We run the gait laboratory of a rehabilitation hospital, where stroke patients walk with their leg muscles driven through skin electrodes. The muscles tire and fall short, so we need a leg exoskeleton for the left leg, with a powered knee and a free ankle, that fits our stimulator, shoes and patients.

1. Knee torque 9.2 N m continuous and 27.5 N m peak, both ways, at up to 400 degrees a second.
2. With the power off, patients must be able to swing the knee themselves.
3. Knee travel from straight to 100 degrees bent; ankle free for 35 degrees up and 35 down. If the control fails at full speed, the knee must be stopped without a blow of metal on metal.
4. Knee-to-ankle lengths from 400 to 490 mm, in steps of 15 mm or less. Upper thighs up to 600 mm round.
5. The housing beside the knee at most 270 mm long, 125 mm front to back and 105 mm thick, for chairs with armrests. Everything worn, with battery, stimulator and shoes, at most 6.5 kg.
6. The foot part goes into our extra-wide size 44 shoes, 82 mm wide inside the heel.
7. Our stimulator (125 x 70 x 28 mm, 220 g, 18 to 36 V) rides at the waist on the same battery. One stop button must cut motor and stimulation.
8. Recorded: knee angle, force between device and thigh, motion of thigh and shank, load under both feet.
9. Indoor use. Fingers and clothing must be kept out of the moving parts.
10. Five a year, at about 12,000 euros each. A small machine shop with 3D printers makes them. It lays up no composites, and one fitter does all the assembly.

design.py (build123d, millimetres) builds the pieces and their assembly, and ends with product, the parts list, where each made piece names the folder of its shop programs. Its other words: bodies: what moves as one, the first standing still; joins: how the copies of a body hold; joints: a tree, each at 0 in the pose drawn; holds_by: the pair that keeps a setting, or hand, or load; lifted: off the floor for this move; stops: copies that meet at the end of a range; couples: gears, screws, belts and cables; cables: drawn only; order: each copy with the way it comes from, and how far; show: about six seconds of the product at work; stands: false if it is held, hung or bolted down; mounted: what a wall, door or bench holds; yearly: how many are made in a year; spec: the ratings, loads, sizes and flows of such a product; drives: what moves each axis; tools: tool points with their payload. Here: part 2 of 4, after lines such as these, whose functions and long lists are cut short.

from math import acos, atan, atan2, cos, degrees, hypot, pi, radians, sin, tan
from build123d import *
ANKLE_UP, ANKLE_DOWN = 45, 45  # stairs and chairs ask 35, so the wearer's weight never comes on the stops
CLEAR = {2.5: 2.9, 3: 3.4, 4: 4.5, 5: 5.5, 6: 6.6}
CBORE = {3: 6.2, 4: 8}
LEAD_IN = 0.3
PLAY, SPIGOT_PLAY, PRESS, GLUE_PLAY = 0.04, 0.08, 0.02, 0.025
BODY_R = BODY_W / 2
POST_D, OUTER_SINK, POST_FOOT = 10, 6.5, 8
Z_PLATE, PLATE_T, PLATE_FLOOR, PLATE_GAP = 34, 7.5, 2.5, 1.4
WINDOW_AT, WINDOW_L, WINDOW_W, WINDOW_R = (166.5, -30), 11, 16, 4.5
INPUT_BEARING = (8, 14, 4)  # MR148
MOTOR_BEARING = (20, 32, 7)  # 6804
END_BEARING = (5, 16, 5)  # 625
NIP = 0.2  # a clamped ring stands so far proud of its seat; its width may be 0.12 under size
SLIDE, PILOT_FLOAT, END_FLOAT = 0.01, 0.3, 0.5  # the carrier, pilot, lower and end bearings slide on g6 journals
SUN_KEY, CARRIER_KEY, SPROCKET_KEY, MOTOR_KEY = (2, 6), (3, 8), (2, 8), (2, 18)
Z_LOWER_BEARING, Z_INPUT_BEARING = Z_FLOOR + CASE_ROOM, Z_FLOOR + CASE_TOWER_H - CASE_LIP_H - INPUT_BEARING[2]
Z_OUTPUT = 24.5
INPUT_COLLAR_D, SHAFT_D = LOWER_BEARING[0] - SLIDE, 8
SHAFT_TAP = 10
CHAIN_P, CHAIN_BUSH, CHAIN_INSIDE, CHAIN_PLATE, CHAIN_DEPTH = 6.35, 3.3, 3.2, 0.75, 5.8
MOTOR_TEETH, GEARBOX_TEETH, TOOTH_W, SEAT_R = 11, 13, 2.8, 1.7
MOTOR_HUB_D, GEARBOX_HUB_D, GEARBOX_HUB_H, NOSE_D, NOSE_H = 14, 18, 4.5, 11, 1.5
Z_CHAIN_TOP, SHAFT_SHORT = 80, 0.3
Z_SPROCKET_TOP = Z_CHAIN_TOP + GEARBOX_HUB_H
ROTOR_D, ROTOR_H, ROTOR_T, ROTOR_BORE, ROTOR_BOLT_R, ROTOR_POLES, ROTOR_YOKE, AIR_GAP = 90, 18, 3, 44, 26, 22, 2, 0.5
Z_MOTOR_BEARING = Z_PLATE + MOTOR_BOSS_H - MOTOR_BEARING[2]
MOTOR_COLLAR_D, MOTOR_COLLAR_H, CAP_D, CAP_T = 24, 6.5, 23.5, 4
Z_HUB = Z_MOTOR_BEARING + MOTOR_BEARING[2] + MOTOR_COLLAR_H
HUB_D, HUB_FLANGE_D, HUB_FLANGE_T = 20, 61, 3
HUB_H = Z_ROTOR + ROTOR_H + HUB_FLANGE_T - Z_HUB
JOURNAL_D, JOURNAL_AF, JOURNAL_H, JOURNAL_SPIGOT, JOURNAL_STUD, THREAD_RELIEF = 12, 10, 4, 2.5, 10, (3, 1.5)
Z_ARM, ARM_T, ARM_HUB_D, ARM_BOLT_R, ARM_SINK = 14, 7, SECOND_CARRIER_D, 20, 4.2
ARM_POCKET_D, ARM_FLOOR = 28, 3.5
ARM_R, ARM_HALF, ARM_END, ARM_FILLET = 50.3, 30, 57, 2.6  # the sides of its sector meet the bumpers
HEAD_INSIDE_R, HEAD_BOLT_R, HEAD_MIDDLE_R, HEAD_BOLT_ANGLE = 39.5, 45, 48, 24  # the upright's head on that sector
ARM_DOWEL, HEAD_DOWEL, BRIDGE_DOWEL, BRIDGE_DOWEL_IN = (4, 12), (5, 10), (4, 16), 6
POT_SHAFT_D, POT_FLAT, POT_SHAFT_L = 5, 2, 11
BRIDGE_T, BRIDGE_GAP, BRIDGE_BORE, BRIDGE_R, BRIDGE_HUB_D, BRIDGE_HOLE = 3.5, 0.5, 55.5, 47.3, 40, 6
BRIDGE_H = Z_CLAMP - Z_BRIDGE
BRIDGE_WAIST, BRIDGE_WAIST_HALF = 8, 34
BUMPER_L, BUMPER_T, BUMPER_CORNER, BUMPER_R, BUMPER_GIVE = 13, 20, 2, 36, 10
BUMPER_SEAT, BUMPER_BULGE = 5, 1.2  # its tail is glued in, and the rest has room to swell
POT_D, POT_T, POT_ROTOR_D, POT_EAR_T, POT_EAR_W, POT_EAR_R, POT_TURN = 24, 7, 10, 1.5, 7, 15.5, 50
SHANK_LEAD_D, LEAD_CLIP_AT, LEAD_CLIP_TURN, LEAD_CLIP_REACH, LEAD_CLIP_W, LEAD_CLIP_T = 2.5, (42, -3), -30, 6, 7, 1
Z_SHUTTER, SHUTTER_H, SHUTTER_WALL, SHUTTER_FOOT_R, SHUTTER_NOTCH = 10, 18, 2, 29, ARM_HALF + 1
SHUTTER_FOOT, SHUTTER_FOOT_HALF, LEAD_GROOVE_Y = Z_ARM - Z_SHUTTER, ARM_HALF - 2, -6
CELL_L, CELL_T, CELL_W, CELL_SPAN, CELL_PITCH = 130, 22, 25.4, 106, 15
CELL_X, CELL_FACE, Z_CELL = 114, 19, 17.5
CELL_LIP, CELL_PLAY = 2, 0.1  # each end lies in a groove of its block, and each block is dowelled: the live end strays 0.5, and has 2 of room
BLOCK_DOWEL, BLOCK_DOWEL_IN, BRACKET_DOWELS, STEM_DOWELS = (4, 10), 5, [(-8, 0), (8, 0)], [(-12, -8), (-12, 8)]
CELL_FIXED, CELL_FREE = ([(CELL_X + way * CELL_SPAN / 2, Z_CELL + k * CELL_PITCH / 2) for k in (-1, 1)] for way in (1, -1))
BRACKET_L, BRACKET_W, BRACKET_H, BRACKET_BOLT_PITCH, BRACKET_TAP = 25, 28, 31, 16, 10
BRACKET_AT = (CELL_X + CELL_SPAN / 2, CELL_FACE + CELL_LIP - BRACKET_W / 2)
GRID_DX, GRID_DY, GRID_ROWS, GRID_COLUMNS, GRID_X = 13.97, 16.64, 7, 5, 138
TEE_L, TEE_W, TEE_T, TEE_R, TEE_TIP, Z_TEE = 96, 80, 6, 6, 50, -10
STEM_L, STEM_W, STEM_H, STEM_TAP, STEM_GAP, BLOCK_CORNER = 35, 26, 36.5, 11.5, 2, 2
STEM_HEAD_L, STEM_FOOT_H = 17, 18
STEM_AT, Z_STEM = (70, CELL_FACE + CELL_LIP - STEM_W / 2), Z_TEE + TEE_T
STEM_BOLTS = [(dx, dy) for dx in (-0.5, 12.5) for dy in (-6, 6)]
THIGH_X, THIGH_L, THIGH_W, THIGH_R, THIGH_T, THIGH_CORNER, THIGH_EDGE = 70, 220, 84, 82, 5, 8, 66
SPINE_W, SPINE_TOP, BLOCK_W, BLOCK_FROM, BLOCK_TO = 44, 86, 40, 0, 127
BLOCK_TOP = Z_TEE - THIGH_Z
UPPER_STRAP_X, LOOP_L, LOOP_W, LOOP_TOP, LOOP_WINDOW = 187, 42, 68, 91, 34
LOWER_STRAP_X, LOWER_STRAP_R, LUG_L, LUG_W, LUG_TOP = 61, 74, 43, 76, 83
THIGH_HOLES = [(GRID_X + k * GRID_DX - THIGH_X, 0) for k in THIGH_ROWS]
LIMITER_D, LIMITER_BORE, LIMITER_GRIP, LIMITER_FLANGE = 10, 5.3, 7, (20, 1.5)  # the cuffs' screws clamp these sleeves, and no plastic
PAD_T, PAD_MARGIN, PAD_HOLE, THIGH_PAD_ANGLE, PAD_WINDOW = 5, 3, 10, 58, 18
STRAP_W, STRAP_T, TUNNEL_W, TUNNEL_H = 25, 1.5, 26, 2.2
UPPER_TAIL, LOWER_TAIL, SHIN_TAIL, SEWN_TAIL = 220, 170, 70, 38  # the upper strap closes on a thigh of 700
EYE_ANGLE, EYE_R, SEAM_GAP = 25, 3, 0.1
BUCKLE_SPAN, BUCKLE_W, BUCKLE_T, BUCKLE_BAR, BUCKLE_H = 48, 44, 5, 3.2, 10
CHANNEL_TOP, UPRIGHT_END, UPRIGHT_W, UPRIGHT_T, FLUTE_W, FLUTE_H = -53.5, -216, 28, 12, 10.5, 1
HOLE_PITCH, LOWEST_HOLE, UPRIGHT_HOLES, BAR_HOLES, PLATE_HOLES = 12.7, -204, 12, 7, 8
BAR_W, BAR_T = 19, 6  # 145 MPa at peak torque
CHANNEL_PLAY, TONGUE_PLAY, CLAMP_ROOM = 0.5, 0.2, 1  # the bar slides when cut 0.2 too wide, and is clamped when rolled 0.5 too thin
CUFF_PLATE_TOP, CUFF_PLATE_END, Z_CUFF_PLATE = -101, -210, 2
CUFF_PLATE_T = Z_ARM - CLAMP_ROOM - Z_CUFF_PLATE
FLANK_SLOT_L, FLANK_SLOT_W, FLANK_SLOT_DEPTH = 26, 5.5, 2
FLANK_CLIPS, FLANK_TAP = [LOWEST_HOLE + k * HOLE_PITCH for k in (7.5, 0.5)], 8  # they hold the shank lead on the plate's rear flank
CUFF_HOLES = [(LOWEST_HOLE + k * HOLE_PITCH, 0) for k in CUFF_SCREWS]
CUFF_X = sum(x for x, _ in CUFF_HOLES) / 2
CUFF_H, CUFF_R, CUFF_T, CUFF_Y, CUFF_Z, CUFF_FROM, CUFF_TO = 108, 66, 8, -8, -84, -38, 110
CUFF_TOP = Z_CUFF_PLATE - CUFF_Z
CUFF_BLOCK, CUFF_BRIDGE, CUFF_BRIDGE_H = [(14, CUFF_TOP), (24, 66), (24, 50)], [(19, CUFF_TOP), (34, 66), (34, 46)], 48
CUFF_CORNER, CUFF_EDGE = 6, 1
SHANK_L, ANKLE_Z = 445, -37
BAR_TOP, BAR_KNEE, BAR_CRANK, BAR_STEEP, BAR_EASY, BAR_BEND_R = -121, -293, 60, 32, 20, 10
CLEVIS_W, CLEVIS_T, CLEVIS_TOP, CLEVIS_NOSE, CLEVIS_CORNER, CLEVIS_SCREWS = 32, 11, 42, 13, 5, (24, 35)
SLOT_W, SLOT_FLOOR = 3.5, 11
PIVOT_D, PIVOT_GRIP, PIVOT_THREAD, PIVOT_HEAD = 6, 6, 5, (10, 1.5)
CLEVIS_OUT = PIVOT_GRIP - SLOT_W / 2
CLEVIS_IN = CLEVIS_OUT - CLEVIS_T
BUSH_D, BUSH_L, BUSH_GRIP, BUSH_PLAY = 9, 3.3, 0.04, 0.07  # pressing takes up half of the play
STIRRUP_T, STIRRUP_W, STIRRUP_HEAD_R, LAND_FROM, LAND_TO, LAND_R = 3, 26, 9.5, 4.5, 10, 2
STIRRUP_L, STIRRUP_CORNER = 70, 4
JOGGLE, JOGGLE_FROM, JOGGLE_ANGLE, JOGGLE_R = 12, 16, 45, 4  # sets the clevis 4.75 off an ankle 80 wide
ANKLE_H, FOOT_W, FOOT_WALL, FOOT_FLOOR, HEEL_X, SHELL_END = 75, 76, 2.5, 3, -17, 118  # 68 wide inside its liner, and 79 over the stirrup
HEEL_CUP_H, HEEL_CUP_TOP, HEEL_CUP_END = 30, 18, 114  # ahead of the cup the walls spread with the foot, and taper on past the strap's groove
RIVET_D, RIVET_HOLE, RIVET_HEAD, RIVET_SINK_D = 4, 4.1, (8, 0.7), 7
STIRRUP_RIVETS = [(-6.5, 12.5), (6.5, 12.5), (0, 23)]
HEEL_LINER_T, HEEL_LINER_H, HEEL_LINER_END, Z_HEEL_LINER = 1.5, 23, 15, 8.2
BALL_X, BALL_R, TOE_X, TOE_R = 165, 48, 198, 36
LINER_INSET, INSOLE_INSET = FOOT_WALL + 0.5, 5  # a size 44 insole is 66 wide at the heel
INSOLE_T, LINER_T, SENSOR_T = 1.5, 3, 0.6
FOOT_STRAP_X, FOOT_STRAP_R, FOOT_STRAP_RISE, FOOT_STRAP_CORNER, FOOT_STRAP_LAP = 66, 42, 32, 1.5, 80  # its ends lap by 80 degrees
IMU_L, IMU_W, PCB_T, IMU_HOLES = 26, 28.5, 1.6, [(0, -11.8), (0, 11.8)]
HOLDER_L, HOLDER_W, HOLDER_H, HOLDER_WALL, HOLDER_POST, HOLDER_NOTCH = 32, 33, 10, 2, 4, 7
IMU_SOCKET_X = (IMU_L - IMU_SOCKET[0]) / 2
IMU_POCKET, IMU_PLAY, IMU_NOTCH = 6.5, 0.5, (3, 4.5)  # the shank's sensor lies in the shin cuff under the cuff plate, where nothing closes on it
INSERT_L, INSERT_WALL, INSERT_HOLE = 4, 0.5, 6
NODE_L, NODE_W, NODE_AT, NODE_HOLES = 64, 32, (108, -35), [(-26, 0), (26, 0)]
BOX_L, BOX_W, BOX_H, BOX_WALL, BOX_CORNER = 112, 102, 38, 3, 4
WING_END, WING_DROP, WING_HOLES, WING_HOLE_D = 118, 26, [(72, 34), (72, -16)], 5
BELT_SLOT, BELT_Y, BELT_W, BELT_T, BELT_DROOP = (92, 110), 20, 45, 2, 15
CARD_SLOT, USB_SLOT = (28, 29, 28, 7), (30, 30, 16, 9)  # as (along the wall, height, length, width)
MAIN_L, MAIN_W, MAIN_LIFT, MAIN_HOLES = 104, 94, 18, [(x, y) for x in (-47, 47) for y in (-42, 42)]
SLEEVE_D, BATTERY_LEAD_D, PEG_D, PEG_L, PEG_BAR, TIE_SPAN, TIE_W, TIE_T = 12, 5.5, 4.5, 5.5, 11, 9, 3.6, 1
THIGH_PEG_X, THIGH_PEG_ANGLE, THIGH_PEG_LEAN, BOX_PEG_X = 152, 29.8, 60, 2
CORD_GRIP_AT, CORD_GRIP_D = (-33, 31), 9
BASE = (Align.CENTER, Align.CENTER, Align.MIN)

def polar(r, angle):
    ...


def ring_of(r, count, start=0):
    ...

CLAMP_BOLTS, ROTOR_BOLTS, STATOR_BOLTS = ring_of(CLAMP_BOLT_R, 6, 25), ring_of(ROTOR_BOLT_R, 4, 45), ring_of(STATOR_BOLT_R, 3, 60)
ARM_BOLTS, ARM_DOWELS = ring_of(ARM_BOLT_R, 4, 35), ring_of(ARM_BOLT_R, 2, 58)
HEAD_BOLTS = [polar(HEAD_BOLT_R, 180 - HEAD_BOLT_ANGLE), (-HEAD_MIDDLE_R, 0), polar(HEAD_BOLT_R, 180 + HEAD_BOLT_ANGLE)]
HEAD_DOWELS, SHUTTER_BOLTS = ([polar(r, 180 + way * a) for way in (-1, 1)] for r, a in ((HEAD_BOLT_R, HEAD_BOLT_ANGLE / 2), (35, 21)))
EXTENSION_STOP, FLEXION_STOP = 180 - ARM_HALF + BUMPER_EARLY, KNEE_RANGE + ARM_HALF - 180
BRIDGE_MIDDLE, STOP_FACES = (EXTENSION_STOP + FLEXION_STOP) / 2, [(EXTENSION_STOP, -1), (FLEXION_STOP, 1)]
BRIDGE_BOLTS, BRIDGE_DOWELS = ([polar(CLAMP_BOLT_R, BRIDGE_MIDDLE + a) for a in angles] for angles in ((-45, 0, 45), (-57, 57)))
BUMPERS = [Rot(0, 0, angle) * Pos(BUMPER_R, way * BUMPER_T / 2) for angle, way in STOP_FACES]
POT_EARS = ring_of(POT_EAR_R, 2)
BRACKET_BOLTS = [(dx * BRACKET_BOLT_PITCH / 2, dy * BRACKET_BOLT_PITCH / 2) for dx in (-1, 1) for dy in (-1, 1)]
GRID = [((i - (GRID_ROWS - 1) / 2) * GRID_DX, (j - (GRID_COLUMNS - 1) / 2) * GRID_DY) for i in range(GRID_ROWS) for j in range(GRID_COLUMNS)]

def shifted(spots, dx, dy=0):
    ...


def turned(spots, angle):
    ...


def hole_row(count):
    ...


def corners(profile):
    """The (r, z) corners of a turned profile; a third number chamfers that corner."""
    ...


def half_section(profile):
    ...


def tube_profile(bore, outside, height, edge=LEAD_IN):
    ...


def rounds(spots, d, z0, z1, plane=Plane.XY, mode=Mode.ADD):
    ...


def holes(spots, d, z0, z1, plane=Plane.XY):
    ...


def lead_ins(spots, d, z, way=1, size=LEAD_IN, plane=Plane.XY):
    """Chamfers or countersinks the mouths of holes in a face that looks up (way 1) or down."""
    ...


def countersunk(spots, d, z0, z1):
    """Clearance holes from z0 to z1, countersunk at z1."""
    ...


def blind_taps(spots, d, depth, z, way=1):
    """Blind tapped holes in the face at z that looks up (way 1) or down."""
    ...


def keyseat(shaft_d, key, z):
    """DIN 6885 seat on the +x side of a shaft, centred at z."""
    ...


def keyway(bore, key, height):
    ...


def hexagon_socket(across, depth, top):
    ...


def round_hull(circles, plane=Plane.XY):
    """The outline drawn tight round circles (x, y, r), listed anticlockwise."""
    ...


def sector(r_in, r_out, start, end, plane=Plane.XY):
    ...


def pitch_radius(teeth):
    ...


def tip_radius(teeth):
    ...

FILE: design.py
def sprocket_gaps(teeth, z):
    """Each gap is a bush's seat between two flanks struck from the next seats; a seat lies on +x."""
    seat, flank_r = Vector(pitch_radius(teeth), 0), CHAIN_P - SEAT_R
    with BuildSketch(Plane.XY.offset(z)) as gaps:
        with BuildLine(mode=Mode.PRIVATE) as gap:
            flanks = []
            for side in (1, -1):
                neighbour = Vector(polar(pitch_radius(teeth), side * 360 / teeth))
                flanks.append(CenterArc(neighbour, flank_r, degrees(atan2((seat - neighbour).Y, (seat - neighbour).X)), side * 40))
            ThreePointArc(flanks[0] @ 0, seat - Vector(SEAT_R, 0), flanks[1] @ 0)
            Line(flanks[0] @ 1, flanks[1] @ 1)
        with PolarLocations(0, teeth):
            add(Face(gap.wire()))
    return gaps.sketch


def sprocket_profile(teeth, hub_d, hub_h, height):
    """Hub, teeth, and on what is left of the height a nose that bears on a bearing's inner ring."""
    face = hub_h + TOOTH_W
    nose = [(hub_d / 2, face), (hub_d / 2, height - NOSE_H, LEAD_IN), (NOSE_D / 2, height - NOSE_H), (NOSE_D / 2, height)] if height > face + NOSE_H else []
    return [(SHAFT_D / 2, 0, LEAD_IN), (hub_d / 2, 0, LEAD_IN), (hub_d / 2, hub_h), (tip_radius(teeth), hub_h, 0.6), (tip_radius(teeth), face, 0.6), *nose, (SHAFT_D / 2, height, LEAD_IN)]


MOTOR_SPROCKET_H, GEARBOX_SPROCKET_H = Z_CHAIN_TOP - Z_HUB - HUB_H, Z_SPROCKET_TOP - Z_INPUT_BEARING - INPUT_BEARING[2]
MOTOR_SPROCKET = (MOTOR_TEETH, MOTOR_HUB_D, MOTOR_SPROCKET_H - TOOTH_W, MOTOR_SPROCKET_H)
GEARBOX_SPROCKET = (GEARBOX_TEETH, GEARBOX_HUB_D, GEARBOX_HUB_H, GEARBOX_SPROCKET_H)


def make_sprocket(teeth, hub_d, hub_h, height):
    with BuildPart() as sprocket:
        revolve(half_section(sprocket_profile(teeth, hub_d, hub_h, height)), Axis.Z)
        extrude(sprocket_gaps(teeth, hub_h), amount=TOOTH_W, dir=(0, 0, 1), mode=Mode.SUBTRACT)
        keyway(SHAFT_D, SPROCKET_KEY, height)
    return sprocket.part


def make_motor_sprocket():
    return make_sprocket(*MOTOR_SPROCKET)


def make_gearbox_sprocket():
    return make_sprocket(*GEARBOX_SPROCKET)


MOTOR_SHAFT_L = Z_CHAIN_TOP - JOURNAL_SPIGOT - SHAFT_SHORT - Z_MOTOR_BEARING
MOTOR_COLLAR_END = MOTOR_BEARING[2] + MOTOR_COLLAR_H
MOTOR_KEY_Z, CAP_TAP = (MOTOR_COLLAR_END + MOTOR_SHAFT_L) / 2, 8
MOTOR_SHAFT_PROFILE = [
    (0, NIP), (MOTOR_BEARING[0] / 2, NIP, 0.5), (MOTOR_BEARING[0] / 2, MOTOR_BEARING[2]), (MOTOR_COLLAR_D / 2, MOTOR_BEARING[2]),
    (MOTOR_COLLAR_D / 2, MOTOR_COLLAR_END, 0.5), (SHAFT_D / 2, MOTOR_COLLAR_END), (SHAFT_D / 2, MOTOR_SHAFT_L, LEAD_IN), (0, MOTOR_SHAFT_L)]


def make_motor_shaft():
    with BuildPart() as shaft:
        revolve(half_section(MOTOR_SHAFT_PROFILE), Axis.Z)
        blind_taps([(0, 0)], 4, SHAFT_TAP, MOTOR_SHAFT_L)
        blind_taps([(0, 0)], 4, CAP_TAP, NIP, -1)
        keyseat(SHAFT_D, MOTOR_KEY, MOTOR_KEY_Z)
    return shaft.part


CAP_PROFILE = [(CLEAR[4] / 2, 0), (CAP_D / 2, 0, 0.5), (CAP_D / 2, CAP_T), (CLEAR[4] / 2, CAP_T)]


def make_shaft_cap():
    with BuildPart() as cap:
        revolve(half_section(CAP_PROFILE), Axis.Z)
    return cap.part


HUB_PROFILE = [
    (SHAFT_D / 2, 0, LEAD_IN), (HUB_D / 2, 0, 0.5), (HUB_D / 2, HUB_H - HUB_FLANGE_T - ROTOR_T), ((ROTOR_BORE - PLAY) / 2, HUB_H - HUB_FLANGE_T - ROTOR_T, 0.5),
    ((ROTOR_BORE - PLAY) / 2, HUB_H - HUB_FLANGE_T), (HUB_FLANGE_D / 2, HUB_H - HUB_FLANGE_T), (HUB_FLANGE_D / 2, HUB_H, 0.5), (SHAFT_D / 2, HUB_H, LEAD_IN)]
HUB_VENTS, HUB_VENT_D = ring_of(16, 4), 8


def make_rotor_hub():
    with BuildPart() as hub:
        revolve(half_section(HUB_PROFILE), Axis.Z)
        holes(ROTOR_BOLTS, CLEAR[3], 0, HUB_H)
        holes(HUB_VENTS, HUB_VENT_D, 0, HUB_H)
        keyway(SHAFT_D, MOTOR_KEY, HUB_H)
    return hub.part


END_D, END_STEP, SPIGOT_D = END_BEARING[0] - SLIDE, JOURNAL_H - END_FLOAT, SHAFT_D - SLIDE
STUD_FROM = -JOURNAL_SPIGOT - THREAD_RELIEF[1]
JOURNAL_PROFILE = [
    (0, -JOURNAL_STUD), (2, -JOURNAL_STUD, 0.5), (2, STUD_FROM), (THREAD_RELIEF[0] / 2, STUD_FROM), (THREAD_RELIEF[0] / 2, -JOURNAL_SPIGOT),
    (SPIGOT_D / 2, -JOURNAL_SPIGOT, LEAD_IN), (SPIGOT_D / 2, 0),
    (JOURNAL_D / 2, 0, LEAD_IN), (JOURNAL_D / 2, JOURNAL_H - 1), (4, JOURNAL_H - 1), (4, END_STEP), (END_D / 2, END_STEP),
    (END_D / 2, JOURNAL_H + END_BEARING[2], 0.5), (0, JOURNAL_H + END_BEARING[2])]


def make_end_journal():
    """Its spigot is centred in the sprocket's bore, on the end of the shaft."""
    with BuildPart() as journal:
        revolve(half_section(JOURNAL_PROFILE), Axis.Z)
        with GridLocations(0, JOURNAL_AF + JOURNAL_D, 1, 2):
            Box(JOURNAL_D, JOURNAL_D, JOURNAL_H, align=BASE, mode=Mode.SUBTRACT)
    return journal.part


# ---------------------------------------------------------------- output, stops and load cell

ARM_HUB_H = Z_OUTPUT - Z_ARM


def corners_at(plan, r):
    """The corners of a sketch that lie on a circle about the knee, on the shank's side."""
    return [v for v in plan.vertices() if abs(hypot(v.X, v.Y) - r) < 0.01 and v.X < 0]


def make_output_arm():
    with BuildPart() as arm:
        with BuildSketch() as plan:
            Circle(ARM_HUB_D / 2)
            add(sector(ARM_HUB_D / 4, ARM_R, 180 - ARM_HALF, 180 + ARM_HALF))
            Rectangle(ARM_END, BAR_W, align=(Align.MAX, Align.CENTER))
            fillet(corners_at(plan, ARM_HUB_D / 2) + [v for v in corners_at(plan, ARM_R) if abs(v.Y) < BAR_W], ARM_FILLET)
            chamfer(plan.vertices().group_by(Axis.X)[0], 1)
        extrude(amount=ARM_T)
        rounds([(0, 0)], ARM_HUB_D, ARM_T, ARM_HUB_H)
        with BuildSketch():
            Circle((POT_SHAFT_D - PLAY) / 2)
            with Locations((POT_FLAT - PLAY / 2, 0)):
                Rectangle(POT_SHAFT_D, POT_SHAFT_D, align=(Align.MIN, Align.CENTER), mode=Mode.SUBTRACT)
        extrude(amount=-POT_SHAFT_L)
        holes([(0, 0)], ARM_POCKET_D, ARM_FLOOR, ARM_HUB_H)
        holes(ARM_BOLTS, CLEAR[4], 0, ARM_HUB_H)
        holes(ARM_BOLTS, CBORE[4], 0, ARM_SINK)
        holes(ARM_DOWELS, ARM_DOWEL[0] + PRESS, 0, ARM_HUB_H)
        holes(HEAD_BOLTS, 5, 0, ARM_T)
        holes(HEAD_DOWELS, HEAD_DOWEL[0] - PRESS, 0, ARM_T)
        holes(SHUTTER_BOLTS, 3, 0, ARM_T)
    return arm.part


def bumper_outline(place=Location()):
    with BuildSketch() as outline:
        with Locations(place):
            RectangleRounded(BUMPER_L, BUMPER_T, BUMPER_CORNER)
    return outline.sketch


BRIDGE_EARS, BRIDGE_ENDS = turned(POT_EARS, POT_TURN), (FLEXION_STOP + BUMPER_GIVE, EXTENSION_STOP - BUMPER_GIVE)


def bridge_waist():
    with BuildSketch() as waist:
        with BuildLine(mode=Mode.PRIVATE):
            rim = CenterArc((0, 0), BRIDGE_R, BRIDGE_MIDDLE - BRIDGE_WAIST_HALF, 2 * BRIDGE_WAIST_HALF)
        SlotArc(rim, 2 * BRIDGE_WAIST)
    return waist.sketch


def make_stop_bridge():
    """Carries the potentiometer; the bumpers in the ends of its wall cushion the arm in extension and in flexion."""
    with BuildPart() as bridge:
        with BuildSketch() as plan:
            Circle(BRIDGE_HUB_D / 2)
            add(sector(BRIDGE_HUB_D / 4, BRIDGE_R, *BRIDGE_ENDS))
            fillet([v for v in plan.vertices() if any(hypot(v.X - x, v.Y - y) < 0.01 for x, y in (polar(BRIDGE_HUB_D / 2, a) for a in BRIDGE_ENDS))], 4.5)
        extrude(amount=BRIDGE_T)
        with BuildSketch(Plane.XY.offset(BRIDGE_T)):
            add(sector(BRIDGE_BORE / 2, BRIDGE_R, *BRIDGE_ENDS))
            for place in BUMPERS:
                add(bumper_outline(place), mode=Mode.SUBTRACT)
            with Locations(*[Rot(0, 0, angle) * Pos(BUMPER_R + BUMPER_L / 2 + BUMPER_BULGE, 0) for angle, _ in STOP_FACES]):
                RectangleRounded(2 * BUMPER_L, 2 * (BUMPER_T - BUMPER_SEAT), BUMPER_CORNER, align=(Align.MAX, Align.CENTER), mode=Mode.SUBTRACT)
        extrude(amount=BRIDGE_H - BRIDGE_T)
        extrude(bridge_waist(), amount=BRIDGE_H, dir=(0, 0, 1), mode=Mode.SUBTRACT)
        holes([(0, 0)], BRIDGE_HOLE, 0, BRIDGE_T)
        holes(BRIDGE_BOLTS, CLEAR[3], 0, BRIDGE_H)
        holes(BRIDGE_DOWELS, BRIDGE_DOWEL[0] + PRESS, 0, BRIDGE_H)
        holes(BRIDGE_EARS, 2.5, 0, BRIDGE_T)
        holes([LEAD_CLIP_AT], 3, 0, BRIDGE_H)
    return bridge.part


def make_shutter():
    """Its foot is screwed under the arm, and grips the shank lead in a groove."""
    inside, under = ARM_R - SHUTTER_WALL, SHUTTER_H - SHUTTER_WALL
    with BuildPart() as shutter:
        revolve(half_section([(inside, 0), (ARM_R, 0), (ARM_R, SHUTTER_H), (HEAD_INSIDE_R, SHUTTER_H), (HEAD_INSIDE_R, under), (inside, under)]), Axis.Z)
        extrude(sector(SHUTTER_FOOT_R, ARM_R - SHUTTER_WALL / 2, 180 - SHUTTER_FOOT_HALF, 180 + SHUTTER_FOOT_HALF), amount=SHUTTER_FOOT, dir=(0, 0, 1))
        extrude(sector(SHUTTER_FOOT_R, BODY_R, 180 - SHUTTER_NOTCH, 180 + SHUTTER_NOTCH, Plane.XY.offset(SHUTTER_FOOT)), amount=SHUTTER_H, dir=(0, 0, 1), mode=Mode.SUBTRACT)
        with Locations((0, LEAD_GROOVE_Y, SHUTTER_FOOT)):
            Box(BODY_R, SHANK_LEAD_D, SHANK_LEAD_D, align=(Align.MAX, Align.CENTER, Align.MAX), mode=Mode.SUBTRACT)
            Box(HEAD_INSIDE_R, SHANK_LEAD_D, SHUTTER_FOOT, align=(Align.MAX, Align.CENTER, Align.MAX), mode=Mode.SUBTRACT)
        holes(HEAD_BOLTS, CLEAR[5], SHUTTER_FOOT - 1, SHUTTER_FOOT)
        holes(SHUTTER_BOLTS, CLEAR[3], 0, SHUTTER_FOOT)
    return shutter.part


BRACKET_CROSS_HOLES = shifted(CELL_FIXED, -BRACKET_AT[0], BRACKET_H - Z_PLATE)
STEM_CROSS_HOLES = shifted(CELL_FREE, -STEM_AT[0], -Z_STEM)


def cell_groove(width, z):
    """The seat of the load cell's end, in the +y face of a block."""
    with Locations((0, width / 2, z)):
        Box(CELL_L, 2 * CELL_LIP, CELL_W + CELL_PLAY, mode=Mode.SUBTRACT)


def dowel_sockets(spots, z, way=1):
    """Reamed blind holes in the face at z that looks up (way 1) or down."""
    holes(spots, BLOCK_DOWEL[0] + PRESS, *sorted((z, z - way * (BLOCK_DOWEL_IN + 1.5))))


def make_top_bracket():
    with BuildPart() as bracket:
        with BuildSketch():
            RectangleRounded(BRACKET_L, BRACKET_W, BLOCK_CORNER)
        extrude(amount=BRACKET_H)
        blind_taps(BRACKET_BOLTS, 4, BRACKET_TAP, BRACKET_H)
        dowel_sockets(BRACKET_DOWELS, BRACKET_H)
        cell_groove(BRACKET_W, Z_CELL + BRACKET_H - Z_PLATE)
        holes(BRACKET_CROSS_HOLES, CLEAR[6], -BRACKET_W, BRACKET_W, Plane.XZ)
    return bracket.part


def make_tee_stem():
    """Reaches from the load cell's free end through the inner cover, which comes off over it."""
    with BuildPart() as stem:
        with BuildSketch():
            RectangleRounded(STEM_L, STEM_W, BLOCK_CORNER)
        extrude(amount=STEM_H)
        with Locations((STEM_HEAD_L - STEM_L / 2, 0, STEM_FOOT_H)):
            Box(STEM_L, STEM_W, STEM_H, align=(Align.MIN, Align.CENTER, Align.MIN), mode=Mode.SUBTRACT)
        blind_taps(STEM_BOLTS, 5, STEM_TAP, 0, -1)
        dowel_sockets(STEM_DOWELS, 0, -1)
        cell_groove(STEM_W, Z_CELL - Z_STEM)
        holes(STEM_CROSS_HOLES, CLEAR[6], -STEM_W, STEM_W, Plane.XZ)
    return stem.part


TEE_BOLTS, TEE_DOWELS = (shifted(spots, STEM_AT[0] - GRID_X, STEM_AT[1]) for spots in (STEM_BOLTS, STEM_DOWELS))


def make_tee_bracket():
    """The hole grid sets the thigh plate up and down over 83.82 and fore and aft over 66.56."""
    x, y, tip, half = TEE_L / 2 - TEE_R, TEE_W / 2 - TEE_R, TEE_TIP + TEE_R - GRID_X, STEM_W / 2 + STEM_GAP - TEE_R
    outline = [(-x, -y), (x, -y), (x, y), (-x, y), (tip, STEM_AT[1] + half), (tip, STEM_AT[1] - half)]
    with BuildPart() as tee:
        extrude(round_hull([(*spot, TEE_R) for spot in outline]), amount=TEE_T)
        holes(GRID, 5, 0, TEE_T)
        countersunk(TEE_BOLTS, 5, TEE_T, 0)
        holes(TEE_DOWELS, BLOCK_DOWEL[0] - PRESS, 0, TEE_T)
    return tee.part


def make_sensor_holder():
    with BuildPart() as holder:
        with BuildSketch():
            RectangleRounded(HOLDER_L, HOLDER_W, 2)
        extrude(amount=HOLDER_H)
        with Locations((0, 0, HOLDER_WALL)):
            Box(HOLDER_L - 2 * HOLDER_WALL, HOLDER_W - 2 * HOLDER_WALL, HOLDER_H, align=BASE, mode=Mode.SUBTRACT)
        with Locations((0, 0, HOLDER_POST)), GridLocations(IMU_L - HOLDER_NOTCH, 0, 2, 1):
            Box(HOLDER_NOTCH, HOLDER_W, HOLDER_H, align=BASE, mode=Mode.SUBTRACT)
        rounds(IMU_HOLES, 7, HOLDER_WALL, HOLDER_POST)
        holes(IMU_HOLES, CLEAR[2.5], 0, HOLDER_POST)
    return holder.part


# ---------------------------------------------------------------- cuffs and straps

def strap_tunnel(r, x, z=0):
    with BuildSketch(Plane.YZ.offset(x)) as tunnel:
        with Locations((0, z)):
            Circle(r + TUNNEL_H)
            Circle(r, mode=Mode.SUBTRACT)
    extrude(tunnel.sketch, amount=TUNNEL_W / 2, both=True, mode=Mode.SUBTRACT)


def limiter_seats(spots, top, plane=Plane.XY):
    holes(spots, LIMITER_D + 0.2, 0, top, plane)
    holes(spots, LIMITER_FLANGE[0] + 1, 0, top - LIMITER_GRIP, plane)


LIMITER_PROFILE = [(LIMITER_BORE / 2, -LIMITER_FLANGE[1]), (LIMITER_FLANGE[0] / 2, -LIMITER_FLANGE[1], LEAD_IN), (LIMITER_FLANGE[0] / 2, 0),
                   (LIMITER_D / 2, 0), (LIMITER_D / 2, LIMITER_GRIP, LEAD_IN), (LIMITER_BORE / 2, LIMITER_GRIP)]


def make_cuff_sleeve():
    with BuildPart() as sleeve:
        revolve(half_section(LIMITER_PROFILE), Axis.Z)
    return sleeve.part


def raised_pad(x0, x1, width, top, edge):
    """A flat-topped pad on the thigh plate's back, with its long edges rounded."""
    with BuildSketch(Plane.YZ.offset(x0)) as pad:
        Rectangle(width, top, align=(Align.CENTER, Align.MIN))
        fillet(pad.vertices().group_by(Axis.Y)[-1], edge)
        Circle(THIGH_R - THIGH_T / 2, mode=Mode.SUBTRACT)
    extrude(pad.sketch, amount=x1 - x0)


THIGH_PEG = Pos(THIGH_PEG_X, *polar(THIGH_R - THIGH_T / 2, 90 + THIGH_PEG_ANGLE)) * Rot(THIGH_PEG_LEAN, 0, 0) * Rot(0, -90, 0)


def make_thigh_plate():
    with BuildPart() as plate:
        with BuildSketch(Plane.YZ):
            Circle(THIGH_R)
            Circle(THIGH_R - THIGH_T, mode=Mode.SUBTRACT)
        extrude(amount=THIGH_L)
        with BuildSketch(Plane.XY.offset(THIGH_EDGE)):  # blunts the long edges on the leg side
            RectangleRounded(THIGH_L, THIGH_W, THIGH_CORNER, align=(Align.MIN, Align.CENTER))
        extrude(amount=BLOCK_TOP, mode=Mode.INTERSECT)
        raised_pad(0, THIGH_L, SPINE_W, SPINE_TOP, 4)
        raised_pad(BLOCK_FROM, BLOCK_TO, BLOCK_W, BLOCK_TOP, 2)
        raised_pad(LOWER_STRAP_X - LUG_L / 2, LOWER_STRAP_X + LUG_L / 2, LUG_W, LUG_TOP, 2)
        raised_pad(UPPER_STRAP_X - LOOP_L / 2, UPPER_STRAP_X + LOOP_L / 2, LOOP_W, LOOP_TOP, 3)
        strap_tunnel(THIGH_R, UPPER_STRAP_X)
        strap_tunnel(LOWER_STRAP_R, LOWER_STRAP_X, THIGH_R - LOWER_STRAP_R)
        with BuildSketch(Plane.YZ.offset(UPPER_STRAP_X)):
            Rectangle(LOOP_WINDOW, LOOP_TOP, align=(Align.CENTER, Align.MIN))
            Circle(THIGH_R + TUNNEL_H / 2, mode=Mode.SUBTRACT)
        extrude(amount=TUNNEL_W / 2, both=True, mode=Mode.SUBTRACT)
        with BuildSketch(Plane.YZ.offset(LOWER_STRAP_X)):  # opens the lower tunnel on the leg side, to clear it and thread the strap
            Rectangle(LOOP_WINDOW, LOOP_TOP, align=(Align.CENTER, Align.MIN))
            with Locations((0, THIGH_R - LOWER_STRAP_R)):
                Circle(LOWER_STRAP_R + TUNNEL_H / 2, mode=Mode.INTERSECT)
        extrude(amount=TUNNEL_W / 2, both=True, mode=Mode.SUBTRACT)
        holes([(0, 0)], 2 * PEG_D, -PEG_L / 2, PEG_L / 2, Plane(THIGH_PEG))
        rounds([(0, 0)], PEG_D, -PEG_L / 2, PEG_L / 2, Plane(THIGH_PEG))
        limiter_seats(THIGH_HOLES, BLOCK_TOP)
    return plate.part


def make_shin_cuff():
    """Stands along z; +x points to the upright."""
    with BuildPart() as cuff:
        extrude(sector(CUFF_R - CUFF_T, CUFF_R, CUFF_FROM, CUFF_TO), amount=CUFF_H / 2, both=True)
        fillet([e for e in cuff.edges() if abs(e.length - CUFF_T) < 0.01], CUFF_CORNER)
        fillet([e for face in cuff.faces().sort_by(SortBy.AREA)[-2:] for e in face.edges()], CUFF_EDGE)
        for outline, height in ((CUFF_BLOCK, CUFF_H), (CUFF_BRIDGE, CUFF_BRIDGE_H)):
            with BuildSketch():
                Polygon((0, 0), *[(x, -y - CUFF_Y) for y, x in outline[::-1]], *[(x, y - CUFF_Y) for y, x in outline], align=None)
                Circle(CUFF_R - CUFF_T / 2, mode=Mode.SUBTRACT)
            extrude(amount=height / 2, both=True)
        with BuildSketch():
            Circle(CUFF_R + TUNNEL_H)
            Circle(CUFF_R, mode=Mode.SUBTRACT)
        extrude(amount=TUNNEL_W / 2, both=True, mode=Mode.SUBTRACT)
        limiter_seats([(-CUFF_Y, CUFF_X - x) for x, _ in CUFF_HOLES], CUFF_TOP, Plane.YZ)
        with Locations((CUFF_TOP, -CUFF_Y, 0)):  # the sensor's pocket, and a notch to the rear for its lead
            Box(2 * IMU_POCKET, IMU_W + 2 * IMU_PLAY, IMU_L + 2 * IMU_PLAY, mode=Mode.SUBTRACT)
            with Locations((0, 0, IMU_SOCKET_X)):
                Box(2 * IMU_NOTCH[1], CUFF_R, IMU_NOTCH[0], align=(Align.CENTER, Align.MAX, Align.CENTER), mode=Mode.SUBTRACT)
        holes([(y - CUFF_Y, x) for x, y in IMU_HOLES], 2.5 + 2 * INSERT_WALL, CUFF_TOP - IMU_POCKET - INSERT_HOLE, CUFF_TOP, Plane.YZ)
    return cuff.part


CUFF_MIDDLE, SHIN_PAD_FROM = (CUFF_FROM + CUFF_TO) / 2, CUFF_FROM + PAD_MARGIN
THIGH_PAD = (THIGH_R - THIGH_T - PAD_T, THIGH_PAD_ANGLE, THIGH_L - 2 * PAD_MARGIN, THIGH_PAD_ANGLE / 2, [THIGH_L / 2 - x for x, _ in THIGH_HOLES],
             [THIGH_L / 2 - LOWER_STRAP_X])
SHIN_PAD = (CUFF_R - CUFF_T - PAD_T, CUFF_TO - CUFF_FROM - 2 * PAD_MARGIN, CUFF_H - 2 * PAD_MARGIN, degrees(atan(-CUFF_Y / (CUFF_R - CUFF_T))) - SHIN_PAD_FROM,
            [CUFF_X - x for x, _ in CUFF_HOLES])

def make_pad(r, angle, length, row_angle, row, windows=()):
    """The row of holes lets a key reach the screws under the pad, and a window lets a finger feed a strap through its tunnel."""
    with BuildPart() as pad:
        extrude(sector(r, r + PAD_T, 0, angle), amount=length / 2, both=True)
        holes([(0, z) for z in row], PAD_HOLE, 0, r + 2 * PAD_T, Plane.YZ.rotated((0, 0, row_angle)))
        for z in windows:
            window = sector(r - PAD_T, r + 2 * PAD_T, row_angle - PAD_WINDOW / 2, row_angle + PAD_WINDOW / 2, Plane.XY.offset(z))
            extrude(window, amount=TUNNEL_W / 2, both=True, mode=Mode.SUBTRACT)
    return pad.part


def make_thigh_pad():
    return make_pad(*THIGH_PAD)


def make_shin_pad():
    return make_pad(*SHIN_PAD)


def buckle_reach(r):
    return r + STRAP_T + BUCKLE_BAR / 2


def strap_opening(r):
    """The angle from the buckle's middle to where the strap leaves the limb."""
    return 2 * degrees(atan(BUCKLE_SPAN / 2 / buckle_reach(r)))


EYE_SLOPE = ((BUCKLE_BAR + STRAP_T) / 2 * (1 + cos(radians(EYE_ANGLE))) - EYE_R * (1 - cos(radians(EYE_ANGLE))) - STRAP_T - SEAM_GAP) / sin(radians(EYE_ANGLE))
EYE_FLAT = BUCKLE_SPAN / 2 - ((BUCKLE_BAR + STRAP_T) / 2 + EYE_R) * sin(radians(EYE_ANGLE)) - EYE_SLOPE * cos(radians(EYE_ANGLE))


def tail_bend(r, length):
    """The angle and the inside radius of a tail where it lies on the strap."""
    inside = r + STRAP_T + SEAM_GAP
    return degrees((length - EYE_FLAT) / (inside + STRAP_T / 2)), inside


def make_strap(r, free_tail):
    """Round a limb of radius r. The buckle lies on +x; one end is sewn round its bar, the other is pulled tight through its adjuster."""
    with BuildPart() as strap:
        with BuildLine() as path:
            hoop = CenterArc((0, 0), r + STRAP_T / 2, strap_opening(r), 360 - 2 * strap_opening(r))
            for end, way, length in ((0, -1, free_tail), (1, 1, SEWN_TAIL)):  # both ends lie in the same eye
                wrap, inside = tail_bend(r, length)
                run = PolarLine(hoop @ end, BUCKLE_SPAN / 2, direction=(hoop % end) * way)
                turn = JernArc(run @ 1, run % 1, (BUCKLE_BAR + STRAP_T) / 2, -(180 + EYE_ANGLE) * way)
                slope = PolarLine(turn @ 1, EYE_SLOPE, direction=turn % 1)
                ease = JernArc(slope @ 1, slope % 1, EYE_R, EYE_ANGLE * way)
                flat = PolarLine(ease @ 1, EYE_FLAT, direction=ease % 1)
                tail = JernArc(flat @ 1, flat % 1, inside + STRAP_T / 2, -wrap * way)
        with BuildSketch(Plane(tail @ 1, x_dir=(0, 0, 1), z_dir=tail % 1)):
            Rectangle(STRAP_W, STRAP_T)
        sweep(path=path.wire())
    return strap.part


def make_upper_strap():
    return make_strap(THIGH_R, UPPER_TAIL)


def make_lower_strap():
    return make_strap(LOWER_STRAP_R, LOWER_TAIL)


def make_shin_strap():
    return make_strap(CUFF_R, SHIN_TAIL)


# ---------------------------------------------------------------- shank, ankle and foot

CHANNEL_L, CHANNEL_W = CHANNEL_TOP - UPRIGHT_END, BAR_W + CHANNEL_PLAY
FLUTE_L = (UPRIGHT_HOLES - 1) * HOLE_PITCH + FLUTE_W


def make_upright():
    """The origin is the knee axis, in the plane of the leg-side face. Its head is dowelled and screwed to the arm inside the housing."""
    with BuildPart() as upright:
        with BuildSketch(Plane.XY.offset(ARM_T)) as web:
            Rectangle(-UPRIGHT_END, UPRIGHT_W, align=(Align.MAX, Align.CENTER))
            Circle(HEAD_INSIDE_R, mode=Mode.SUBTRACT)
            add(sector(HEAD_INSIDE_R, ARM_R, 180 - ARM_HALF, 180 + ARM_HALF))
            fillet([v for v in corners_at(web, ARM_R) if abs(v.Y) < UPRIGHT_W / 2 + 0.01], ARM_FILLET)
        extrude(amount=UPRIGHT_T - ARM_T)
        with Locations(((CHANNEL_TOP + UPRIGHT_END) / 2, 0)):
            Box(CHANNEL_L, UPRIGHT_W, ARM_T, align=BASE)
            Box(CHANNEL_L, CHANNEL_W, ARM_T, align=BASE, mode=Mode.SUBTRACT)
        with BuildSketch(Plane.XY.offset(UPRIGHT_T)):
            with Locations((LOWEST_HOLE + (FLUTE_L - FLUTE_W) / 2, 0)):
                SlotOverall(FLUTE_L, FLUTE_W)
        extrude(amount=-FLUTE_H, mode=Mode.SUBTRACT)
        holes(shifted(hole_row(UPRIGHT_HOLES), LOWEST_HOLE) + HEAD_BOLTS, CLEAR[5], ARM_T, UPRIGHT_T)
        holes(HEAD_DOWELS, HEAD_DOWEL[0] + PRESS, ARM_T, UPRIGHT_T)
    return upright.part


Z_BAR = Z_ARM + ARM_T - BAR_T
CUFF_PLATE_H = Z_BAR - Z_CUFF_PLATE
FLANK_HOLES, FLANK_SLOT_AT = [(x - LOWEST_HOLE, CUFF_PLATE_T / 2) for x in FLANK_CLIPS], (CUFF_X - LOWEST_HOLE, CUFF_PLATE_T / 2)


def make_cuff_plate():
    """Its tongue enters the upright's channel and clamps the lower bar."""
    with BuildPart() as plate:
        with Locations(((CUFF_PLATE_TOP + CUFF_PLATE_END) / 2 - LOWEST_HOLE, 0)):
            Box(CUFF_PLATE_TOP - CUFF_PLATE_END, UPRIGHT_W, CUFF_PLATE_T, align=BASE)
            Box(CUFF_PLATE_TOP - CUFF_PLATE_END, CHANNEL_W - TONGUE_PLAY, CUFF_PLATE_H, align=BASE)
        holes(hole_row(PLATE_HOLES), 5, 0, CUFF_PLATE_H)
        with Locations(Plane.XZ):
            blind_taps(FLANK_HOLES, 3, FLANK_TAP, UPRIGHT_W / 2)
        with BuildSketch(Plane.XZ.offset(-UPRIGHT_W / 2)):
            with Locations(FLANK_SLOT_AT):
                SlotOverall(FLANK_SLOT_L, FLANK_SLOT_W)
        extrude(amount=FLANK_SLOT_DEPTH, mode=Mode.SUBTRACT)
    return plate.part


def bar_line():
    """The lower bar's middle line as (x, z), from its lowest adjusting hole and the middle of its thickness."""
    drop = Z_BAR + BAR_T / 2 - (ANKLE_Z + CLEVIS_OUT - BAR_T / 2)
    first = BAR_CRANK * tan(radians(BAR_STEEP))
    third = BAR_KNEE - BAR_CRANK - (drop - first) / tan(radians(BAR_EASY))
    line = [(BAR_TOP, 0), (BAR_KNEE, 0), (BAR_KNEE - BAR_CRANK, -first), (third, -drop), (CLEVIS_SCREWS[0] - SHANK_L - BAR_W / 2, -drop)]
    return shifted(line, -LOWEST_HOLE)


BAR_FOOT_HOLES = [(x - SHANK_L - LOWEST_HOLE, 0) for x in CLEVIS_SCREWS]


def make_lower_bar():
    line = bar_line()
    (end, low), top = line[-1], line[0][0]
    with BuildPart() as bar:
        with BuildLine(Plane.XZ) as path:
            FilletPolyline(*line, radius=BAR_BEND_R + BAR_T / 2)
        with BuildSketch(Plane.YZ.offset(top)):
            Rectangle(BAR_W, BAR_T)
        sweep(path=path.wire())
        with BuildSketch(Plane.XY.offset(low)):
            with Locations((end + BAR_W / 2, 0)):
                Rectangle(BAR_W, 2 * BAR_W, align=(Align.MAX, Align.CENTER))
                Circle(BAR_W / 2, mode=Mode.SUBTRACT)
        extrude(amount=BAR_T, both=True, mode=Mode.SUBTRACT)
        holes(hole_row(BAR_HOLES), CLEAR[5], -BAR_T, BAR_T)
        countersunk(BAR_FOOT_HOLES, 4, low - BAR_T, low + BAR_T / 2)
    return bar.part


def make_ankle_clevis():
    corner, side = CLEVIS_TOP - CLEVIS_CORNER, CLEVIS_W / 2 - CLEVIS_CORNER
    outline = [(0, 0, CLEVIS_NOSE), (SLOT_FLOOR, -side, CLEVIS_CORNER), (corner, -side, CLEVIS_CORNER), (corner, side, CLEVIS_CORNER), (SLOT_FLOOR, side, CLEVIS_CORNER)]
    with BuildPart() as clevis:
        extrude(round_hull(outline, Plane.XY.offset(CLEVIS_IN)), amount=CLEVIS_T)
        with Locations((SLOT_FLOOR, 0)):
            Box(CLEVIS_W, 2 * CLEVIS_W, SLOT_W, align=(Align.MAX, Align.CENTER, Align.CENTER), mode=Mode.SUBTRACT)
        with BuildSketch(Plane.XY.offset(CLEVIS_OUT)):
            with Locations((CLEVIS_SCREWS[0] + CLEVIS_TOP / 2, 0)):
                SlotCenterToCenter(CLEVIS_TOP, CHANNEL_W)
        extrude(amount=-BAR_T, mode=Mode.SUBTRACT)
        holes([(x, 0) for x in CLEVIS_SCREWS], 4, CLEVIS_IN, CLEVIS_OUT)
        holes([(0, 0)], PIVOT_D, 0, CLEVIS_OUT)
        holes([(0, 0)], 5, CLEVIS_IN, 0)
    return clevis.part


STIRRUP_HOLES = [(z - ANKLE_H, x) for x, z in STIRRUP_RIVETS]
JOGGLE_TO = JOGGLE_FROM + JOGGLE / tan(radians(JOGGLE_ANGLE))


def stirrup_outline(stretch=0):
    """Two flat lands on its head meet the floor of the clevis at the ends of the ankle's range. The flat blank is longer by stretch."""
    front = turned([(SLOT_FLOOR - LAND_R, y) for y in (LAND_FROM, LAND_TO)], ANKLE_UP)
    rear = turned([(SLOT_FLOOR - LAND_R, -y) for y in (LAND_TO, LAND_FROM)], -ANKLE_DOWN)
    end = [(STIRRUP_CORNER - STIRRUP_L - stretch, way * (STIRRUP_W / 2 - STIRRUP_CORNER), STIRRUP_CORNER) for way in (1, -1)]
    return round_hull([(0, 0, STIRRUP_HEAD_R), *[(*p, LAND_R) for p in front], *end, *[(*p, LAND_R) for p in rear]])


def make_stirrup():
    with BuildPart() as stirrup:
        with BuildLine(Plane.XZ) as path:
            FilletPolyline((STIRRUP_W, 0), (-JOGGLE_FROM, 0), (-JOGGLE_TO, -JOGGLE), (-ANKLE_H, -JOGGLE), radius=JOGGLE_R + STIRRUP_T / 2)
        with BuildSketch(Plane.YZ.offset(STIRRUP_W)):
            Rectangle(FOOT_W, STIRRUP_T)
        sweep(path=path.wire())
        extrude(stirrup_outline(), amount=JOGGLE + STIRRUP_T, both=True, mode=Mode.INTERSECT)
        holes([(0, 0)], BUSH_D, -STIRRUP_T, STIRRUP_T)
        holes(STIRRUP_HOLES, RIVET_HOLE, -JOGGLE - STIRRUP_T, 0)
        lead_ins(STIRRUP_HOLES, RIVET_HOLE, STIRRUP_T / 2 - JOGGLE, size=(RIVET_SINK_D - RIVET_HOLE) / 2)
    return stirrup.part


BUSH_PROFILE = [((PIVOT_D + BUSH_PLAY) / 2, 0), ((BUSH_D + BUSH_GRIP) / 2, 0, LEAD_IN), ((BUSH_D + BUSH_GRIP) / 2, BUSH_L), ((PIVOT_D + BUSH_PLAY) / 2, BUSH_L)]


def make_ankle_bush():
    """It stands proud of the stirrup, so that bronze runs on the cheeks of the clevis."""
    with BuildPart() as bush:
        revolve(half_section(BUSH_PROFILE), Axis.Z)
    return bush.part


def heel_outline(inset, end, z=0):
    r = FOOT_W / 2 - inset
    with BuildSketch(Plane.XY.offset(z)) as outline:
        with BuildLine():
            Polyline((HEEL_X, -r), (end, -r), (end, r), (HEEL_X, r))
            ThreePointArc((HEEL_X, r), (HEEL_X - r, 0), (HEEL_X, -r))
        make_face()
    return outline.sketch


def forefoot_outline():
    return round_hull([(BALL_X, 0, BALL_R - INSOLE_INSET), (TOE_X, 0, TOE_R - INSOLE_INSET)])


def foot_outline(inset, z=0):
    """The sole of the foot: even at the heel, and wider from there to the ball."""
    ball = (BALL_X, 0, BALL_R - inset)
    with BuildSketch(Plane.XY.offset(z)) as outline:
        add(heel_outline(inset, HEEL_CUP_TOP))
        add(round_hull([(HEEL_CUP_TOP, 0, FOOT_W / 2 - inset), ball, (TOE_X, 0, TOE_R - inset), ball]))
    return outline.sketch


def make_foot_shell():
    """A channel from heel to midfoot; 5 N m of inversion brings 100 MPa to the wall at the stirrup."""
    back = HEEL_X - FOOT_W
    with BuildPart() as shell:
        extrude(foot_outline(0), amount=HEEL_CUP_H)
        extrude(foot_outline(FOOT_WALL, FOOT_FLOOR), amount=HEEL_CUP_H, mode=Mode.SUBTRACT)
        with BuildSketch(Plane.XZ):
            Polygon((back, 0), (SHELL_END, 0), (SHELL_END, FOOT_FLOOR), (HEEL_CUP_END, FOOT_FLOOR), (HEEL_CUP_TOP, HEEL_CUP_H), (back, HEEL_CUP_H), align=None)
        extrude(amount=FOOT_W, both=True, mode=Mode.INTERSECT)
        holes(STIRRUP_RIVETS, RIVET_HOLE, -FOOT_W, 0, Plane.XZ)
        with Locations((FOOT_STRAP_X, 0)):
            Box(TUNNEL_W, 2 * BALL_R, STRAP_T, align=BASE, mode=Mode.SUBTRACT)
    return shell.part


def make_heel_liner():
    with BuildPart() as liner:
        extrude(heel_outline(FOOT_WALL, HEEL_LINER_END), amount=HEEL_LINER_H)
        extrude(heel_outline(FOOT_WALL + HEEL_LINER_T, HEEL_LINER_END), amount=HEEL_LINER_H, mode=Mode.SUBTRACT)
    return liner.part


def make_liner():
    with BuildPart() as liner:
        extrude(foot_outline(LINER_INSET), amount=LINER_T)
    return liner.part


def make_foot_pad():
    with BuildPart() as pad:
        extrude(forefoot_outline(), amount=FOOT_FLOOR)
    return pad.part


FOOT_STRAP_OVER, FOOT_STRAP_WRAP = FOOT_STRAP_R + 2 * STRAP_T, 90 + FOOT_STRAP_LAP / 2


def make_foot_strap():
    """It runs in a groove under the shell; its ends open wide, and close over the instep on hook-and-loop tape."""
    under, over, low = FOOT_STRAP_R + STRAP_T / 2, FOOT_STRAP_OVER + STRAP_T / 2, STRAP_T / 2
    with BuildPart() as strap:
        with BuildLine(Plane.YZ) as path:
            CenterArc((0, FOOT_STRAP_RISE), under, 180 - FOOT_STRAP_WRAP, FOOT_STRAP_WRAP)
            FilletPolyline((-under, FOOT_STRAP_RISE), (-under, low), (over, low), (over, FOOT_STRAP_RISE), radius=FOOT_STRAP_CORNER + low)
            CenterArc((0, FOOT_STRAP_RISE), over, 0, FOOT_STRAP_WRAP)
        with BuildSketch(Plane.XZ):
            with Locations((0, low)):
                Rectangle(STRAP_W, STRAP_T)
        sweep(path=path.wire())
    return strap.part


# ---------------------------------------------------------------- waist box and boards

BOX_PEG = Pos(BOX_PEG_X, -(BOX_W + PEG_L) / 2, BOX_H + SLEEVE_D / 2 - TIE_SPAN) * Plane((0, 0, 0), x_dir=(0, 0, 1), z_dir=(0, -1, 0)).location


def make_waist_box():
    side, top = BOX_L / 2, BOX_W / 2
    wing = [(side + WING_DROP, -top), (WING_END, WING_DROP - top), (WING_END, top)]
    with BuildPart() as box:
        with BuildSketch() as back:
            Polygon(*wing, *[(-x, y) for x, y in wing[::-1]], align=None)
            fillet(back.vertices(), BOX_CORNER)
            with Locations(*[(way * sum(BELT_SLOT) / 2, BELT_Y) for way in (-1, 1)]):
                RectangleRounded(BELT_SLOT[1] - BELT_SLOT[0], BELT_W + 6, 2, mode=Mode.SUBTRACT)
            with Locations(*[(way * x, y) for x, y in WING_HOLES for way in (-1, 1)]):
                Circle(WING_HOLE_D / 2, mode=Mode.SUBTRACT)
        extrude(amount=BOX_WALL)
        with BuildSketch(Plane.XY.offset(BOX_WALL)):
            RectangleRounded(BOX_L, BOX_W, BOX_CORNER)
            RectangleRounded(BOX_L - 2 * BOX_WALL, BOX_W - 2 * BOX_WALL, BOX_CORNER - BOX_WALL, mode=Mode.SUBTRACT)
        extrude(amount=BOX_H - BOX_WALL)
        with BuildSketch(Plane.YZ):
            with Locations(CARD_SLOT[:2]):
                RectangleRounded(*CARD_SLOT[2:], 1)
        extrude(amount=side, mode=Mode.SUBTRACT)
        with BuildSketch(Plane.XZ):
            with Locations(USB_SLOT[:2]):
                RectangleRounded(*USB_SLOT[2:], 1)
        extrude(amount=top, mode=Mode.SUBTRACT)
        holes([CORD_GRIP_AT], CORD_GRIP_D, -side, BOX_WALL - side, Plane.YZ)
        with Locations((-side, *CORD_GRIP_AT)):
            Box(2 * BOX_WALL, BATTERY_LEAD_D + 0.5, BOX_H, align=BASE, mode=Mode.SUBTRACT)
        rounds([(0, 0)], PEG_D, -PEG_L / 2, PEG_L / 2, Plane(BOX_PEG))
        with Locations(BOX_PEG * Pos(0, 0, PEG_L / 2)):
            Box(PEG_D, PEG_BAR, BOX_WALL, align=BASE)
        rounds(MAIN_HOLES, POST_D - 1, BOX_WALL, MAIN_LIFT)
        holes(MAIN_HOLES, 3 + 2 * INSERT_WALL, MAIN_LIFT - INSERT_HOLE, MAIN_LIFT)
    return box.part


def make_board(length, width, spots):
    with BuildPart() as board:
        with BuildSketch():
            RectangleRounded(length, width, 2)
        extrude(amount=PCB_T)
        holes(spots, 3.2, 0, PCB_T)
    return board.part


def make_control_board():
    return make_board(MAIN_L, MAIN_W, MAIN_HOLES)


def make_sensor_board():
    return make_board(NODE_L, NODE_W, NODE_HOLES)


# ---------------------------------------------------------------- bought parts

def make_cap_screw(d, length):
    head = {2.5: 4.5, 3: 5.5, 4: 7, 6: 10}[d]
    with BuildPart() as screw:
        revolve(half_section([(0, -length), (d / 2, -length, 0.12 * d), (d / 2, 0), (head / 2, 0), (head / 2, d, 0.1 * d), (0, d)]), Axis.Z)
        hexagon_socket({2.5: 2, 3: 2.5, 4: 3, 6: 5}[d], 0.55 * d, d)
    return screw.part


def make_button_screw(d, length):
    head, high = 1.9 * d, 0.55 * d
    with BuildPart() as screw:
        with BuildSketch(Plane.XZ):
            with BuildLine():
                Polyline((0.4 * d, high), (0, high), *corners([(0, -length), (d / 2, -length, 0.12 * d), (d / 2, 0)]), (head / 2, 0), (head / 2, 0.08 * d))
                RadiusArc((0.4 * d, high), (head / 2, 0.08 * d), d)
            make_face()
        revolve(axis=Axis.Z)
        hexagon_socket(0.6 * d, 0.35 * d, high)
    return screw.part


def make_flat_screw(d, length):
    with BuildPart() as screw:
        revolve(half_section([(0, -length), (d / 2, -length, 0.1 * d), (d / 2, -0.62 * d), (1.12 * d, 0), (0, 0)]), Axis.Z)
        hexagon_socket(0.625 * d, 0.4 * d, 0)
    return screw.part


def make_shoulder_screw(d, grip, thread, length, head, high):
    """The shoulder stands on z = 0."""
    with BuildPart() as screw:
        revolve(half_section([(0, -length), (thread / 2, -length, 0.4), (thread / 2, 0), (d / 2, 0), (d / 2, grip), (head / 2, grip), (head / 2, grip + high, LEAD_IN), (0, grip + high)]), Axis.Z)
        hexagon_socket(d / 2, d / 2, grip + high)
    return screw.part


def make_ring(bore, outside, height, edge=0):
    with BuildPart() as ring:
        revolve(half_section([p[:3 if edge else 2] for p in tube_profile(bore, outside, height, edge)]), Axis.Z)
    return ring.part


def make_inner_ring(size):
    bore, outside, width = size
    return make_ring(bore, bore + 0.32 * (outside - bore), width, 0.15)


def make_outer_ring(size, flange=None):
    """With its shields, which lie a little below the faces; a flange lies on z = 0."""
    bore, outside, width = size
    inner, land, r = bore / 2 + 0.16 * (outside - bore) + 0.03, outside / 2 - 0.15 * (outside - bore), outside / 2
    rim = [(flange[0] / 2, 0), (flange[0] / 2, flange[1]), (r, flange[1])] if flange else [(r, 0, 0.15)]
    with BuildPart() as ring:
        revolve(half_section([(inner, 0.3), (land, 0.3), (land, 0), *rim, (r, width, 0.15), (land, width), (land, width - 0.3), (inner, width - 0.3)]), Axis.Z)
    return ring.part


def make_key(size):
    """DIN 6885 A; it lies along z with its underside on x = 0."""
    with BuildPart() as key:
        with BuildSketch(Plane.YZ):
            SlotOverall(size[1], size[0], rotation=90)
        extrude(amount=size[0])
    return key.part


def make_dowel(d, length):
    with BuildPart() as dowel:
        revolve(half_section([(0, 0), (d / 2, 0, LEAD_IN), (d / 2, length, LEAD_IN), (0, length)]), Axis.Z)
    return dowel.part


def make_insert(d):
    with BuildPart() as insert:
        rounds([(0, 0)], d + 2 * INSERT_WALL, -INSERT_L, 0)
        holes([(0, 0)], d, -INSERT_L, 0)
    return insert.part


def make_rivet():
    """As set: its flat head lies under the heel liner, and its tail is peened flush into the stirrup at z = 0."""
    r, head, grip = RIVET_HOLE / 2, RIVET_HEAD[0] / 2, STIRRUP_T + FOOT_WALL
    with BuildPart() as rivet:
        revolve(half_section([(0, -grip - RIVET_HEAD[1]), (head, -grip - RIVET_HEAD[1], LEAD_IN), (head, -grip), (r, -grip), (r, r - RIVET_SINK_D / 2), (RIVET_SINK_D / 2, 0), (0, 0)]), Axis.Z)
    return rivet.part


def make_bumper():
    with BuildPart() as bumper:
        extrude(bumper_outline(), amount=ARM_T)
    return bumper.part


def make_lead_clip():
    """A P-clip that stands on z = 0, with its screw on the z axis and its eye along x."""
    eye = [(LEAD_CLIP_REACH, SHANK_LEAD_D / 2 + LEAD_CLIP_T)]
    with BuildPart() as clip:
        with Locations((0, -LEAD_CLIP_W / 2)):
            Box(LEAD_CLIP_W, LEAD_CLIP_REACH + LEAD_CLIP_W / 2, LEAD_CLIP_T, align=(Align.CENTER, Align.MIN, Align.MIN))
        rounds(eye, SHANK_LEAD_D + 2 * LEAD_CLIP_T, -LEAD_CLIP_W / 2, LEAD_CLIP_W / 2, Plane.YZ)
        holes(eye, SHANK_LEAD_D, -LEAD_CLIP_W, LEAD_CLIP_W, Plane.YZ)
        holes([(0, 0)], CLEAR[3], 0, LEAD_CLIP_T)
    return clip.part


def make_hook_and_loop():
    with BuildPart() as tape:
        lap = sector(FOOT_STRAP_R + STRAP_T, FOOT_STRAP_OVER, 180 - FOOT_STRAP_WRAP, FOOT_STRAP_WRAP, Plane.YZ)
        extrude(lap, amount=STRAP_W / 2, both=True)
    return tape.part


def make_grommet(cable, hole, wall):
    bore, neck, lip = cable / 2, hole / 2, hole / 2 + 0.9
    with BuildPart() as grommet:
        revolve(half_section([(bore, -1.5), (lip, -1.5, 0.6), (lip, 0), (neck, 0), (neck, wall), (lip, wall), (lip, wall + 1.5, 0.6), (bore, wall + 1.5)]), Axis.Z)
    return grommet.part


def make_cable_tie(first=PEG_D, second=SLEEVE_D, span=TIE_SPAN):
    """Round a peg or a lead on the z axis, and the sleeve or another lead on +x."""
    loop = lambda grow: round_hull([(0, 0, first / 2 + grow), (span, 0, second / 2 + grow)])
    with BuildPart() as tie:
        extrude(loop(TIE_T), amount=TIE_W / 2, both=True)
        with Locations((span, -second / 2 - 2)):
            Box(5, 4, TIE_W + 2)
        extrude(loop(0), amount=TIE_W, both=True, mode=Mode.SUBTRACT)
    return tie.part


def make_window_grommet():
    with BuildPart() as grommet:
        for grow, z, height, mode in ((0.8, -1, 1, Mode.ADD), (0, 0, PLATE_T, Mode.ADD), (0.8, PLATE_T, 1, Mode.ADD), (-1, -1, PLATE_T + 2, Mode.SUBTRACT)):
            with BuildSketch(Plane.XY.offset(z)):
                RectangleRounded(WINDOW_L + 2 * grow, WINDOW_W + 2 * grow, WINDOW_R + grow)
            extrude(amount=height, mode=mode)
    return grommet.part
